Water and beverage laboratories test small samples by drawing them through a membrane disc and examining what stays on it. They need a reusable vacuum filter holder for one 25 mm disc. The sample is poured in at the top, and the holder stands in the bored stopper of a suction flask. Flask, stopper, pump and discs are the laboratory's own.

The user changes the disc with forceps between samples, and must be able to release the holder with one hand. The level must be visible from outside. No sample may pass round the disc. Samples are water or contain ethanol. The holder comes apart for brushing and is sterilised between batches. Whatever supports the disc clogs in time, so it must be replaceable without scrapping the larger pieces.

| Item | Target or limit |
|---|---|
| Made in a year | 2,000 |
| Works cost | 45 US dollars at most |
| Disc | 25 mm across, 0.1 to 0.2 mm thick |
| Open filter area | 2.5 cm² or more |
| Sample | 30 ml, with 5 ml or more to spare below the brim |
| Volume marks | 10 to 30 ml, in steps of 5 ml or finer |
| Suction | Up to 90 kPa below atmosphere |
| Stopper | Silicone, 25 mm thick, 11 mm bore for a 12 mm stem |
| Outlet | 30 mm or more below the stopper, clear of the flask's suction port |
| Sterilising | Steam at 134 °C, dry heat at 180 °C |
| Hand force to release | 60 N at most |
| Life | 10,000 releases |
| Longest loose piece | 150 mm, for the washing basket |
| Mass | 200 g at most, as it stands on the stopper alone |

The designer's answer:

**What 90 kPa does to a 25 mm disc**

The disc needs a sealed margin, so the open bore must be well under 25 mm. I take 20 mm. Full suction then presses the disc down with 0.09 × 314 = 28 N. A thin membrane can't span that, so it needs a porous support right up to the margin. The joints must stay shut before the pump starts, and dry heat at 180 °C rules out many plastics.

**Thirty millilitres in a straight tube**

In a 20 mm bore, 30 ml stands 95.5 mm high. At the smallest permitted area, 2.5 cm², the required 35 ml would stand 140 mm high in a straight tube, which leaves 10 mm of the basket's length for a pouring mouth. A 40 mm reservoir would be short, but 5 ml would then be only 4 mm of height, and it would have to neck down above the disc, where a brush reaches badly. The straight bore gives 16 mm for 5 ml, so marks every 2 ml are easy to read.

The funnel is 128 mm long, in 25 mm tube with a 2.5 mm wall, and its mouth opens to 40 mm. It is borosilicate glass 3.3, like the base: clear, and at ease at 180 °C. Polysulfone softens close to that temperature.

**A support that can be thrown away**

A sintered disc fused into the base would save a piece, but a clogged one would scrap the base. I put a sintered glass frit of stock size, 20 × 3 mm, in a separate PTFE ring between funnel and base. Its pocket is 19.8 mm, so the PTFE grips the frit's edge and closes the way round it. The frit rests on a ledge and can be pushed out through the 15.5 mm drain.

PTFE expands far more than glass, so the grip opens during sterilising. A lip of 19.3 mm bore therefore reaches over the frit's 0.7 mm chamfer. At 180 °C the PTFE has grown by about 2.2%, so the lip measures 19.3 × 1.022 = 19.7 mm and still overlaps the 20 mm frit by 0.3 mm across, before tolerances.

**Pinching a disc of any thickness**

A recess would centre the membrane. But one deep enough for a 0.2 mm disc would leave a 0.1 mm disc loose under a flat foot. So the seat is flush with the floor round it, and a shallow channel marks its edge at 25.4 mm. The funnel's ground foot pinches the disc from 20.5 mm outwards, a margin of 2.25 mm. Two forceps notches run 1 mm in under the disc's edge and leave 1.25 mm there.

Below the ring, a 25 × 3 mm silicone O-ring seals on the base's ground flange. Its groove is 2.4 mm deep, which gives 19% squeeze after stretch. I specify 40 Shore A, so that a hand-sized clamp can compress it. Suction then adds about 0.09 × 638 = 57 N to this joint.

**Released with one hand**

A threaded collar takes two hands. An over-centre latch has a fixed closed height and loses force as PTFE creeps. A sprung clamp follows: 0.1 mm of creep turns its forks by 0.2°, out of 52° of spring winding.

The clamp has two folded levers. Their 28 mm notches straddle the glass and bear on the flanges' sloping backs. The slopes rise just far enough for the forks to lie parallel, 25 mm apart, with their straight edges touching on the stack's centre line.

The levers are 1.5 mm aluminium 5052-H32. Stainless of the same thickness would add about 55 g and break the 200 g limit; at 1 mm it would still use up all the margin. The lower walls lean out by 6° and the upper ones in, so the ears pass with 0.8 mm between them although both backs have the same outline.

**Spring and hinge**

The spring is 2.8 mm stainless 301 wire, 9.4 turns at 12.5 mm mean diameter. Its rate is Ed⁴/64Dn = 1,530 N·mm per radian, or 27 N·mm per degree. Wound by 52° it gives 1,390 N·mm, which is 47 N on the stack, 29.5 mm from the pivot. Spread over some 150 mm² of disc margin, that is 0.3 MPa, three times the suction.

Squeezing 20° further brings the tails together and parts the forks by about 11 mm at the stack's axis. The torque is then 1,920 N·mm, or 48 N at the fingers, 40 mm behind the pivot. Nominal wire stress is 890 MPa, and about 1,070 MPa at the inside of the coil, against a wire strength of roughly 1,500 MPa.

A 9 mm stainless sleeve, 30.5 mm long, keeps the coil central on the 4 mm pin.

**Making two thousand a year**

- Both glass pieces are worked from tube on a glass lathe, annealed, and ground where they seal. This asks for rounded corners and, at the funnel's thick foot, slow annealing. The volume marks are engraved, stained and fired.
- The PTFE ring is turned from rod, with its O-ring groove and channel; its notches are milled.
- The levers are laser-cut, folded at an inside radius of one thickness, drilled and anodised. Press tools for two different levers might cost 15,000 dollars, or 7.50 on each holder in the first year. That is a sixth of the cost limit.
- The pin is cold-headed from wire, the spring coiled and the sleeve sawn from tube.
- Frit, O-ring, washers and a DIN 6799 clip are bought in stock sizes, the frit with its edges chamfered to order.

**Putting it together**

The ring is warmed to 180 °C, the frit is pressed past the lip to its ledge, and the O-ring goes on after cooling. For the clamp, the spring on its sleeve is laid in the lower lever, and the upper one is pressed down in a fixture, which winds the spring. The pin follows with a washer at each end, then the clip. Base, ring, disc and funnel are stacked, and the open clamp slides on from the side.

**Check against the brief**

- Disc thickness: met; the flush seat pinches 0.1 and 0.2 mm alike.
- Open area: met, 2.9 cm² inside the lip.
- Sample: met; 35 ml fills the straight bore and about 45 ml reaches the brim.
- Marks and visible level: met, every 2 ml from 10 to 30 ml, on clear glass.
- Stopper and outlet: sizes met; the stem is 12 mm, and the short side of its slanted tip hangs about 36 mm below the stopper. Whether that clears the suction port is to be checked on the laboratory's flask.
- Release force: met, 48 N at 40 mm from the pivot. Fingers closer than 32 mm would need over 60 N.
- Longest piece: met, 128 mm.
- Mass: met, about 175 g: glass 95, clamp 65, ring with frit and O-ring 15.
- Replaceable support: met; frit and ring both come away from the glass.
- Brushing: met; clamp, funnel, ring and base come apart, and the narrowest bore is the stem's 8 mm.
- Samples: met; glass, PTFE and silicone withstand water and ethanol.
- Suction and no bypass: to be tested, including the O-ring's squeeze under the clamp alone.
- Sterilising: the materials bear steam at 134 °C and dry heat at 180 °C; the frit's hold in the hot ring is to be tested, with the smallest frit that the supplier's tolerance allows.
- 10,000 releases: to be tested, once the spring's fatigue has been worked out.
- Works cost: not costed; the glass, ring and clamp must be priced before release. Folded levers and stock bought parts serve it.

Some weak spots stay open. The disc is centred by eye, and its seal is narrowest at the notches: about 0.85 mm when the funnel takes up its 0.4 mm of play, so the bypass test must include that position. Play between coil, sleeve and pin may cut the clamp's force to about 43 N, and then a sideways push of 43 × 12.5 / 128 = 4 N at the mouth starts to tip the funnel. The laboratory must say what push the mouth has to bear; a stronger spring has only the hand force up to 60 N to draw on. Only friction keeps the clamp on, so a knock on its tails can throw it off wet glass. The fork tips need a catch against that, which isn't in the model yet. Bleach attacks the aluminium.

design.py (build123d, millimetres) builds the pieces and their assembly, and ends with product, the parts list, where each made piece names the folder of its shop programs. Its other words: bodies: what moves as one, the first standing still; joins: how the copies of a body hold; joints: a tree, each at 0 in the pose drawn; after: joints that move first; loose: taken away before the rest moves; stops: copies that meet at the end of a range; springs: their two ends; order: each copy with the way it comes from, and how far; show: about six seconds of the product at work; stands: false if it is held, hung or bolted down; mounted: what a wall, door or bench holds; prop: only held or worked on; yearly: how many are made in a year; spec: the ratings, loads, sizes and flows of such a product.

FILE: design.py
"""Glass vacuum filter holder for 25 mm membranes, 30 ml."""
from math import asin, atan, cos, degrees, hypot, pi, radians, sin, tan

from build123d import *


# Both glass pieces
FLANGE_D, FLANGE_EDGE_R, ARRIS = 38, 1.5, 0.5  # the arris rounds the rims of the ground faces and the stem's tip
TUBE_D, NECK_R = 25, 2

# Funnel, with its flat ground foot at z = 0
BORE, FOOT_H, FUNNEL_H = 20, 10, 128
MOUTH_D, MOUTH_WALL, LIP_R, FLARE_H, FLARE_R = 40, 2.2, 0.6, 16, 6
MARKS_ML = range(10, 31, 2)  # each tick stands at that volume above the membrane
TICK_W, TICK_DEPTH, TICK_R = 0.8, 0.2, 0.3  # engraved with round roots, then stained and fired
TICK_PAIR = 9  # a long tick is two cuts, this many degrees either side

# Base, with its ground face at z = 0
BASE_FLANGE_H, BASE_H = 3, 87
CUP_H, CUP_WALL, BOWL_H, BOWL_R, THROAT_R = 22, 2.8, 5, 11, 3
STEM_D, STEM_WALL, TIP_ANGLE = 12, 2, 20  # seals in a silicone stopper with an 11 mm bore

# Support ring, with the face that meets the base at z = 0
RING_D, RING_H, RING_EDGE = 42, 8, 0.3
RIM_H, RIM_LEAD, RIM_BORE = 2.5, 0.5, FLANGE_D + 0.8  # centres the funnel
COLLAR_D, COLLAR_H, DRAIN_D = 18.5, 3, 15.5
ORING_BORE, CORD, SHORE_A = 25, 3, 40  # the clamp's 47 N squeezes it 18 to 19%
GROOVE_ID, GROOVE_W, GROOVE_DEPTH = 25.5, 3.6, 2.4  # stretches the O-ring 2%, and is 80% full when PTFE meets glass
DISC_D, DISC_T = 25, 0.12  # the user's membrane
SEAT_D = DISC_D + 0.4  # seat for a 25 mm filter disc, flush with the floor so that the foot pinches any thickness
RELIEF_W, RELIEF_DEPTH = 3, 0.5  # a channel that marks the seat's edge and drains through the forceps notches
FORCEPS_W = 10  # two notches through the rim, level with that channel
FORCEPS_UNDER, FORCEPS_R = 1, 3  # the notches end this far under the disc's edge, with round corners
FRIT_D, FRIT_T, FRIT_GRIP, FRIT_EDGE = 20, 3, 0.2, 0.7  # a chamfered disc, gripped level with the seat and pushed out through the drain
CATCH_D, CATCH_LEAD, CATCH_LAND = 19.3, 0.2, 0.2  # a lip over the frit's chamfer keeps it in when sterilising heat opens the grip
LEDGE_D, SUMP_DEPTH = 17.5, 0.4  # the frit drains over a cone inside its ledge

# Jaws, with the pivot on the y axis and the forks toward +x
SHEET, BEND_R = 1.5, 1.5
TAIL, FORK, WEB_HALF, TAPER = 46, 35.5, 16.5, 10
PIVOT_H, PIVOT_HOLE = 14, 4.1
LEAN = 6  # the lower walls lean out and the upper ones in, so that the ears pass each other
WALL_TAIL, WALL_FORK, WALL_CORNER_R = 3, 2.2, 1  # the wall's height above its bend, at its ends
LOWER_ROOT, UPPER_ROOT = 4, 6  # and at the ear
EAR_R, EAR_SLOPE, EAR_ROOT_R = 5.5, 52, 2
NOTCH_D, NOTCH_X, TIP_R = 28, 28.5, 2
REACH = NOTCH_X + 1  # from the pivot to the stack's axis, so that the forks bear on their straight edges
SHUT, OPEN = -28.8, 20  # the upper jaw's turn from parallel until the fork tips meet, and until the tails do

# Hinge
PIN_D, HEAD_D, HEAD_H, HEAD_RIM = 4, 7, 2.4, 0.5
GRIP, PIN_END, PIN_CHAMFER = 45.3, 2, 0.4  # from head to groove, with 0.7 of end play, and beyond the groove
CLIP_D, CLIP_BORE, CLIP_T, CLIP_GAP = 7, 3.2, 0.6, 2.7  # DIN 6799 clip on the far side, over a second washer
WASHER_D, WASHER_BORE, WASHER_T = 9, 4.3, 0.8
SLEEVE_D, SLEEVE_WALL, SLEEVE_L = 9, 2.3, 30.5  # the spring's arbor
WIRE, COIL_D, COIL_PITCH, COILS, LEG = 2.8, 12.5, 2.9, 9, 17  # torsion spring of 27 N mm a degree, at 890 MPa when the tails meet
PRELOAD = 52  # degrees by which the spring is wound when it clamps the stack

CLAMP_OFF, FUNNEL_OFF, MEMBRANE_OFF, RING_OFF = 45, 60, 40, 20  # how far each is taken away

SEAT_Z = RING_H - RIM_H
RELIEF_Z = SEAT_Z - RELIEF_DEPTH
LEDGE_Z = SEAT_Z - FRIT_T
POCKET_D = FRIT_D - FRIT_GRIP
FORCEPS_END = DISC_D / 2 - FORCEPS_UNDER
STACK_H = BASE_FLANGE_H + SEAT_Z + DISC_T + FOOT_H
# The flanges' backs rise so far that the forks lie parallel and bear on the stack's centre line
SHOULDER_H = (PIVOT_H - SHEET - STACK_H / 2) * (FLANGE_D - TUBE_D) / (FLANGE_D - NOTCH_D)
GROOVE_END = GRIP + CLIP_T + 0.05
PIN_L = GROOVE_END + PIN_END
STEM_END = -BASE_H - STEM_D / 2 * tan(radians(TIP_ANGLE))
OUTER_R = BEND_R + SHEET
FOLD = Pos(0, -WEB_HALF, OUTER_R - PIVOT_H) * Rot(0, 0, -TAPER)  # its x axis is the centre of the near bend
LEG_ANGLE = degrees(asin((PIVOT_H - SHEET) / hypot(LEG, (COIL_D + WIRE) / 2)) - atan((COIL_D + WIRE) / 2 / LEG))
WOUND = 360 * COILS + 180 - 2 * LEG_ANGLE
COIL_L = COIL_PITCH * WOUND / 360

# Sections, as corners (r, z) or (r, z, radius)
FUNNEL_OUTER = [(FLANGE_D / 2, 0, ARRIS), (FLANGE_D / 2, FOOT_H, FLANGE_EDGE_R), (TUBE_D / 2, FOOT_H + SHOULDER_H, NECK_R),
                (TUBE_D / 2, FUNNEL_H - FLARE_H, FLARE_R), (MOUTH_D / 2, FUNNEL_H, LIP_R)]
FUNNEL_INNER = [(BORE / 2, 0, ARRIS / 2), (BORE / 2, FUNNEL_H - FLARE_H, FLARE_R), (MOUTH_D / 2 - MOUTH_WALL, FUNNEL_H, LIP_R)]
BASE_OUTER = [(STEM_D / 2, STEM_END), (STEM_D / 2, -CUP_H, THROAT_R), (TUBE_D / 2, BOWL_H - CUP_H, BOWL_R),
              (TUBE_D / 2, -BASE_FLANGE_H - SHOULDER_H, NECK_R), (FLANGE_D / 2, -BASE_FLANGE_H, FLANGE_EDGE_R), (FLANGE_D / 2, 0, ARRIS)]
BASE_INNER = [(STEM_D / 2 - STEM_WALL, STEM_END), (STEM_D / 2 - STEM_WALL, STEM_WALL - CUP_H, THROAT_R + STEM_WALL),
              (TUBE_D / 2 - CUP_WALL, BOWL_H + CUP_WALL / 2 - CUP_H, BOWL_R - CUP_WALL), (TUBE_D / 2 - CUP_WALL, 0, ARRIS)]
RING_OUTER = [(COLLAR_D / 2, -COLLAR_H), (COLLAR_D / 2, 0), (RING_D / 2, 0), (RING_D / 2, RING_H)]
RING_INNER = [(RIM_BORE / 2 + RIM_LEAD, RING_H), (RIM_BORE / 2, RING_H - RIM_LEAD), (RIM_BORE / 2, SEAT_Z),
              (CATCH_D / 2 + CATCH_LEAD, SEAT_Z), (CATCH_D / 2, SEAT_Z - CATCH_LEAD), (CATCH_D / 2, SEAT_Z - CATCH_LEAD - CATCH_LAND),
              (POCKET_D / 2, SEAT_Z - FRIT_EDGE), (POCKET_D / 2, LEDGE_Z),
              (LEDGE_D / 2, LEDGE_Z), (DRAIN_D / 2, LEDGE_Z - SUMP_DEPTH), (DRAIN_D / 2, -COLLAR_H)]
TICKS = [(ml * 1000 / (pi * BORE**2 / 4), angle) for ml in MARKS_ML for angle in ((0,) if ml % 10 else (-TICK_PAIR, TICK_PAIR))]
ON_FLOOR = (Align.CENTER, Align.CENTER, Align.MIN)


def outline(corners):
    """A polygon, rounded at each corner that has a radius."""
    with BuildSketch(mode=Mode.PRIVATE) as sketch:
        Polygon(*[c[:2] for c in corners], align=None)
        for x, y, radius in (c for c in corners if len(c) == 3):
            fillet(sketch.vertices().sort_by_distance((x, y, 0))[0], radius)
    return sketch.sketch


def make_funnel():
    with BuildPart() as funnel:
        with BuildSketch(Plane.XZ):
            add(outline(FUNNEL_OUTER + FUNNEL_INNER[::-1]))
        revolve()
        with BuildSketch(*[Plane(Rot(0, 0, angle) * Pos(TUBE_D / 2 - TICK_DEPTH, 0, z) * Rot(90, 0, 0)) for z, angle in TICKS]):
            RectangleRounded(TICK_W, TICK_W, TICK_R, align=(Align.MIN, Align.CENTER))
        extrude(amount=TUBE_D / 4, both=True, mode=Mode.SUBTRACT)  # ticks
    return funnel.part


def make_base():
    with BuildPart() as base:
        with BuildSketch(Plane.XZ):
            add(outline(BASE_OUTER + BASE_INNER[::-1]))
        revolve()
        split(bisect_by=Plane.XY.offset(-BASE_H).rotated((0, TIP_ANGLE, 0)))  # drip tip
        fillet(base.faces().filter_by(GeomType.PLANE).sort_by(Axis.Z)[0].edges(), ARRIS)
    return base.part


def make_support_ring():
    with BuildPart() as ring:
        with BuildSketch(Plane.XZ) as section:
            add(outline(RING_OUTER + RING_INNER))
            chamfer([*section.vertices().group_by(Axis.Y)[0], *section.vertices().group_by(Axis.X)[-1]], RING_EDGE)
            with Locations((GROOVE_ID / 2, 0)):
                Rectangle(GROOVE_W, GROOVE_DEPTH, align=Align.MIN, mode=Mode.SUBTRACT)
            with Locations((SEAT_D / 2, RELIEF_Z)):
                Rectangle(RELIEF_W, RELIEF_DEPTH, align=Align.MIN, mode=Mode.SUBTRACT)
        revolve()
        with BuildSketch(Plane.XY.offset(RELIEF_Z)):  # forceps notches
            with PolarLocations(FORCEPS_END, 2, start_angle=90):
                RectangleRounded(RING_D / 2, FORCEPS_W, FORCEPS_R, align=(Align.MIN, Align.CENTER))
        extrude(amount=RING_H - RELIEF_Z, mode=Mode.SUBTRACT)
    return ring.part


def wall_plane(lean):
    """The outer face of a jaw's near wall, with y = 0 where its bend ends."""
    return Plane(FOLD * Rot(90 + lean, 0, 0) * Pos(0, 0, OUTER_R))


def wall_outline(lean, root):
    ear = wall_plane(lean).to_local_coords(wall_plane(lean).offset(-SHEET / 2).intersect(Axis.Y))
    peak = ear.Y + EAR_R / cos(radians(EAR_SLOPE))
    foot = (peak - root) / tan(radians(EAR_SLOPE))
    return outline([(-TAIL, 0), (FORK, 0), (FORK, WALL_FORK, WALL_CORNER_R), (ear.X + foot, root, EAR_ROOT_R),
                    (ear.X, peak, EAR_R), (ear.X - foot, root, EAR_ROOT_R), (-TAIL, WALL_TAIL, WALL_CORNER_R)])


def web_outline():
    """The near half of a jaw's flat back; the fork ends square to its wall."""
    tail, fork = [tuple((FOLD * Pos(x, 0, 0)).position)[:2] for x in (-TAIL, FORK)]
    tip = fork[0] - (fork[1] + NOTCH_D / 2) * tan(radians(TAPER))
    with BuildSketch(mode=Mode.PRIVATE) as web:
        add(outline([(tail[0], 0), tail, fork, (tip, -NOTCH_D / 2, TIP_R), (NOTCH_X, -NOTCH_D / 2), (NOTCH_X, 0)]))
        with Locations((NOTCH_X, 0)):
            Circle(NOTCH_D / 2, mode=Mode.SUBTRACT)
    return web.sketch


def make_jaw(lean, root):
    with BuildPart() as jaw:
        with BuildSketch(Plane.XY.offset(-PIVOT_H)):
            add(web_outline())
        extrude(amount=SHEET)
        with BuildSketch(Plane(FOLD * Rot(90, 0, 0))):
            with Locations((-TAIL, -OUTER_R)):
                Rectangle(TAIL + FORK, SHEET, align=Align.MIN)
        revolve(axis=Axis.X.located(FOLD).reverse(), revolution_arc=90 - lean)
        with BuildSketch(wall_plane(lean)):
            add(wall_outline(lean, root))
        extrude(amount=-SHEET)
        mirror(about=Plane.XZ)
        Cylinder(PIVOT_HOLE / 2, GRIP, rotation=(90, 0, 0), mode=Mode.SUBTRACT)
    return jaw.part


def make_lower_jaw():
    return make_jaw(LEAN, LOWER_ROOT)


def make_upper_jaw():
    return make_jaw(-LEAN, UPPER_ROOT)


def make_spring():
    with BuildPart() as spring:
        with BuildLine() as coil:
            Helix(COIL_PITCH, COIL_L, COIL_D / 2)
        with BuildSketch(Plane.XZ):
            with Locations((COIL_D / 2, 0)):
                Circle(WIRE / 2)
        sweep(path=coil.line, is_frenet=True)
        extrude(spring.faces().filter_by(GeomType.PLANE), amount=LEG)
    return spring.part


def make_sleeve():
    with BuildPart() as sleeve:
        Cylinder(SLEEVE_D / 2, SLEEVE_L)
        Hole(SLEEVE_D / 2 - SLEEVE_WALL)
    return sleeve.part


def make_pin():
    with BuildPart() as pin:
        with BuildSketch(Plane.XZ):
            with BuildLine():
                Polyline((0, HEAD_H), (0, -PIN_L), (PIN_D / 2, -PIN_L), (PIN_D / 2, 0), (HEAD_D / 2, 0), (HEAD_D / 2, HEAD_RIM))
                TangentArc((0, HEAD_H), (HEAD_D / 2, HEAD_RIM), tangent=(1, 0))
            make_face()
            with Locations((CLIP_BORE / 2, -GROOVE_END)):
                Rectangle(PIN_D, GROOVE_END - GRIP, align=Align.MIN, mode=Mode.SUBTRACT)
        revolve()
        chamfer(pin.faces().sort_by(Axis.Z)[0].edges(), PIN_CHAMFER)
    return pin.part


def make_clip():
    with BuildPart() as clip:
        with BuildSketch():
            Circle(CLIP_D / 2)
            Circle(CLIP_BORE / 2, mode=Mode.SUBTRACT)
            Rectangle(CLIP_D, CLIP_GAP, align=(Align.MIN, Align.CENTER), mode=Mode.SUBTRACT)
        extrude(amount=CLIP_T)
    return clip.part


def make_washer():
    with BuildPart() as washer:
        Cylinder(WASHER_D / 2, WASHER_T, align=ON_FLOOR)
        Hole(WASHER_BORE / 2)
    return washer.part


def make_frit():
    with BuildPart() as frit:
        Cylinder(FRIT_D / 2, FRIT_T, align=ON_FLOOR)
        chamfer(frit.edges().filter_by(GeomType.CIRCLE), FRIT_EDGE)
    return frit.part


def make_o_ring():
    with BuildPart() as o_ring:  # at its free size, so that stretch and squeeze overlap groove and glass
        Torus((ORING_BORE + CORD) / 2, CORD / 2)
    return o_ring.part


def make_membrane():
    with BuildPart() as membrane:
        Cylinder(DISC_D / 2, DISC_T, align=ON_FLOOR)
    return membrane.part


BASE_Z = -STEM_END
FUNNEL_Z = BASE_Z + SEAT_Z + DISC_T
PIVOT = Pos(-REACH, 0, BASE_Z - BASE_FLANGE_H + STACK_H / 2)
UPPER = PIVOT * Rot(180, 0, 0)
COIL = PIVOT * Pos(0, COIL_L / 2, 0) * Rot(90, 0, 0) * Rot(0, 0, LEG_ANGLE - 90)
EAR = Plane(wall_plane(LEAN).intersect(Axis.Y), z_dir=wall_plane(LEAN).z_dir)
EARS = [Location(EAR), Location(Plane(-EAR.origin, z_dir=(EAR.z_dir.X, -EAR.z_dir.Y, EAR.z_dir.Z)))]
PIN = PIVOT * Pos(0, -GRIP / 2, 0) * Rot(90, 0, 0)

if __name__ == "__main__":
    washer = make_washer()
    assembly = Compound(children=[
        Pos(0, 0, BASE_Z) * make_base(),  # Base-1
        Pos(0, 0, BASE_Z) * make_support_ring(),  # Support ring-1
        Pos(0, 0, BASE_Z + GROOVE_DEPTH - CORD / 2) * make_o_ring(),  # O-ring-1
        Pos(0, 0, BASE_Z + LEDGE_Z) * make_frit(),  # Frit-1
        Pos(0, 0, BASE_Z + SEAT_Z) * make_membrane(),  # Membrane-1
        Pos(0, 0, FUNNEL_Z) * Rot(0, 0, -90) * make_funnel(),  # Funnel-1
        PIVOT * make_lower_jaw(),  # Lower jaw-1
        UPPER * make_upper_jaw(),  # Upper jaw-1
        COIL * make_spring(),  # Spring-1
        PIVOT * Rot(90, 0, 0) * make_sleeve(),  # Sleeve-1
        PIN * make_pin(),  # Pin-1
        PIN * Pos(0, 0, -GRIP - CLIP_T) * make_clip(),  # Clip-1
        *[PIVOT * ear * washer for ear in EARS],  # Washer
    ])

UP, NEAR, FAR, BACK = [0, 0, 1], [0, -1, 0], [0, 1, 0], [-1, 0, 0]
LEG_TIPS = [(COIL * Pos(COIL_D / 2, -LEG, 0)).position, (COIL * Rot(0, 0, WOUND) * Pos(COIL_D / 2, LEG, COIL_L)).position]
THUMB, FINGER = [(jaw * Pos(6 - TAIL, 0, -PIVOT_H)).position for jaw in (UPPER, PIVOT)]
RING_GRIP, DISC_GRIP = [RING_D / 2, 0, BASE_Z + RING_H / 2], [0, -DISC_D / 2, BASE_Z + SEAT_Z]
FUNNEL_GRIP = [TUBE_D / 2, 0, FUNNEL_Z + FUNNEL_H / 2]
STOPPER = {"mate": "bored stopper", "grip": "Base-1", "at": [STEM_D / 2, 0, BASE_Z / 2], "by": ["friction of wetted silicone"], "source": "estimate"}
GLASS, GOLD = "borosilicate glass 3.3", "#d8ca98 anodised aluminium"


def act(name, joint, grip, at, hold, by, curve, source="worked"):
    return {"act": name, "joint": joint, "from": curve[0][0], "to": curve[-1][0], "grip": grip, "at": at, "hold": hold,
            "by": by, "curve": curve, "source": source}


product = {
    "name": "Glass vacuum filter holder, 25 mm, 30 ml",
    "yearly": 2000,
    "pieces": {
        "Funnel": {"folder": "funnel", "material": GLASS, "finish": "clear"},
        "Base": {"folder": "base", "material": GLASS, "finish": "clear"},
        "Support ring": {"folder": "support_ring", "material": "PTFE", "finish": "white plastic"},
        "Lower jaw": {"folder": "lower_jaw", "material": "aluminium 5052-H32", "finish": GOLD},
        "Upper jaw": {"folder": "upper_jaw", "material": "aluminium 5052-H32", "finish": GOLD},
        "Spring": {"folder": "spring", "material": "stainless spring steel 301", "finish": "stainless steel"},
        "Sleeve": {"folder": "sleeve", "material": "stainless steel 304", "finish": "stainless steel"},
        "Pin": {"folder": "pin", "material": "stainless steel 304", "finish": "stainless steel"},
        "Clip": {"bought": f"DIN6799 {CLIP_BORE}", "material": "stainless spring steel 301", "finish": "stainless steel"},
        "Washer": {"bought": "ISO7089 M4", "material": "stainless steel 304", "finish": "stainless steel"},
        "O-ring": {"bought": f"ORING {ORING_BORE}x{CORD} silicone {SHORE_A} Shore A", "material": "silicone", "finish": "#1565b8 rubber"},
        "Frit": {"bought": f"porous sintered glass filter disc 20 x 3, porosity 2, edges chamfered {FRIT_EDGE}", "material": GLASS, "finish": "white", "grams": 1.3},
        "Membrane": {"bought": "porous hydrophilic membrane filter disc 25, 0.45 micron", "material": "PTFE", "finish": "white", "grams": 0.03, "prop": True},
    },
    "bodies": {
        "base": ["Base-1"],
        "ring": ["Support ring-1", "O-ring-1", "Frit-1"],
        "membrane": ["Membrane-1"],
        "funnel": ["Funnel-1"],
        "clamp": ["Lower jaw-1", "Spring-1", "Sleeve-1", "Pin-1", "Clip-1", "Washer-1", "Washer-2"],
        "jaw": ["Upper jaw-1"],
    },
    "joins": [
        ["Frit-1", "Support ring-1", "press"],  # its ledge takes the load
        ["Frit-1", "Support ring-1", "snap"],  # past the lip, with the ring warmed to 180 C
        ["O-ring-1", "Support ring-1", "press"],  # held by its own stretch round the groove
        ["Clip-1", "Pin-1", "snap"],
    ],
    "joints": [
        # On the stack the flanges stop the forks at 0; they shut further only when the clamp is off
        {"name": "squeeze", "type": "hinge", "on": "clamp", "moves": "jaw", "at": PIVOT.position, "axis": NEAR, "range": [SHUT, OPEN]},
        # Clamp, funnel, membrane and ring are loose only once the forks are open, and the hand guides them
        {"name": "clamp", "type": "slide", "on": "base", "moves": "clamp", "at": PIVOT.position, "axis": BACK, "range": [0, CLAMP_OFF], "loose": True, "after": {"squeeze": OPEN}},
        {"name": "funnel", "type": "slide", "on": "base", "moves": "funnel", "at": [0, 0, FUNNEL_Z], "axis": UP, "range": [0, FUNNEL_OFF], "loose": True, "after": {"clamp": CLAMP_OFF}},
        {"name": "membrane", "type": "slide", "on": "base", "moves": "membrane", "at": [0, 0, FUNNEL_Z], "axis": UP, "range": [0, MEMBRANE_OFF], "loose": True, "after": {"clamp": CLAMP_OFF, "funnel": FUNNEL_OFF}},
        {"name": "ring", "type": "slide", "on": "base", "moves": "ring", "at": [0, 0, BASE_Z], "axis": UP, "range": [0, RING_OFF], "loose": True, "after": {"clamp": CLAMP_OFF, "funnel": FUNNEL_OFF, "membrane": MEMBRANE_OFF}},
    ],
    "stops": [{"joint": "squeeze", "at": end, "between": ["Upper jaw-1", "Lower jaw-1"]} for end in (SHUT, OPEN)],
    "springs": [{"copy": "Spring-1", "from": ["clamp", LEG_TIPS[0]], "to": ["jaw", LEG_TIPS[1]]}],
    "order": [
        {"put": ["Base-1"]},
        {"group": "support", "steps": [
            {"put": ["Support ring-1"]},
            {"put": ["Frit-1"], "from": UP, "travel": 10},
            {"put": ["O-ring-1"], "from": [0, 0, -1], "travel": 10}]},
        {"put": ["@support"], "from": UP, "travel": 10},
        {"put": ["Membrane-1"], "from": UP, "travel": 10},
        {"put": ["Funnel-1"], "from": UP, "travel": 10},
        {"group": "spring clamp", "steps": [
            {"put": ["Lower jaw-1"]},
            {"group": "coil", "steps": [{"put": ["Spring-1"]}, {"put": ["Sleeve-1"], "from": NEAR, "travel": 35}]},
            {"put": ["@coil"], "from": UP, "travel": 30},
            {"put": ["Upper jaw-1"], "from": UP, "travel": 30},  # pressed down in a fixture, which winds the spring
            {"put": ["Washer-1"], "from": NEAR, "travel": 10},
            {"put": ["Pin-1"], "from": NEAR, "travel": 55},
            {"put": ["Washer-2"], "from": FAR, "travel": 10},
            {"put": ["Clip-1"], "from": BACK, "travel": 10}]},
        {"put": ["@spring clamp"], "from": BACK, "travel": CLAMP_OFF},  # squeezed open, so that the forks don't scrape the glass
    ],
    "show": [
        {"move": {"squeeze": OPEN}, "seconds": 0.6},
        {"move": {"clamp": CLAMP_OFF}, "seconds": 0.7},
        {"move": {"squeeze": SHUT, "funnel": FUNNEL_OFF, "membrane": MEMBRANE_OFF, "ring": RING_OFF}, "seconds": 1.5},
        {"move": {"squeeze": OPEN, "funnel": 0, "membrane": 0, "ring": 0}, "seconds": 1.5},
        {"move": {"clamp": 0}, "seconds": 0.7},
        {"move": {"squeeze": 0}, "seconds": 0.6},
    ],
    "stands": False,
    "mounted": ["Base-1"],  # its stem sticks in the stopper of the user's flask or manifold
    "spec": {
        "mates": [["Support ring-1", "filter 25"], ["Membrane-1", "filter disc 25"]],
        "wetted": ["Funnel-1", "Frit-1", "Support ring-1", "O-ring-1", "Base-1"],
        "meets": ["water", "ethanol", "autoclave"],
        "range_c": [4, 180],
        "grams": 175,
        "loads": [{"on": "Frit-1", "newtons": 28, "way": [0, 0, -1], "at": [0, 0, BASE_Z + SEAT_Z]}, {"joint": "squeeze", "newtons": 60}],
        # The bore is the stem's; membrane and frit pass the liquid through their pores
        "flows": [{"of": "water", "bar": -0.9, "in": [0, 0, FUNNEL_Z + FUNNEL_H - FLARE_H], "out": [0, 0, STEM_D], "bore": STEM_D - 2 * STEM_WALL}],
        "acts": [
            {"act": "push the stem into the stopper", **STOPPER, "curve": [[0, 0], [3, 10], [25, 30]]},
            act("lay on the ring", "ring", "Support ring-1", RING_GRIP, "Base-1", ["weight"], [[RING_OFF, -0.15], [CORD - GROOVE_DEPTH, -0.15]]),
            # The membrane is laid on and picked off with forceps, not fingers
            act("lay on the membrane", "membrane", "Membrane-1", DISC_GRIP, "Base-1", ["weight"], [[MEMBRANE_OFF, 0], [0, 0]]),
            act("set the funnel", "funnel", "Funnel-1", FUNNEL_GRIP, "Base-1", ["weight"], [[FUNNEL_OFF, -0.7], [0, -0.7]]),
            act("spring clamp", "squeeze", "Upper jaw-1", THUMB, "Lower jaw-1", ["Spring-1"], [[SHUT, 15], [0, 35], [OPEN, 48]]),
            # Only the force along the way is given; the hand also carries the clamp's 0.6 N
            act("slide the open clamp on", "clamp", "Lower jaw-1", FINGER, "Funnel-1", ["weight"], [[CLAMP_OFF, 0.2], [0, 0.2]]),
            act("let the forks down on the flanges", "squeeze", "Upper jaw-1", THUMB, "Lower jaw-1", ["Spring-1"], [[OPEN, -48], [0, -35]]),
            act("squeeze the forks off the flanges", "squeeze", "Upper jaw-1", THUMB, "Lower jaw-1", ["Spring-1"], [[0, 35], [OPEN, 48]]),
            act("withdraw the open clamp", "clamp", "Lower jaw-1", FINGER, "Funnel-1", ["weight"], [[0, 0.2], [CLAMP_OFF, 0.2]]),
            act("lift the funnel", "funnel", "Funnel-1", FUNNEL_GRIP, "Base-1", ["weight"], [[0, 0.7], [FUNNEL_OFF, 0.7]]),
            act("thin pick", "membrane", "Membrane-1", DISC_GRIP, "Support ring-1", ["suction of the wet frit"], [[0, 0], [0.5, 0.1], [5, 0], [MEMBRANE_OFF, 0]], "estimate"),
            {"act": "pull the stem out", **STOPPER, "curve": [[0, 0], [1, 35], [3, 27], [25, 0]]},
        ],
    },
}
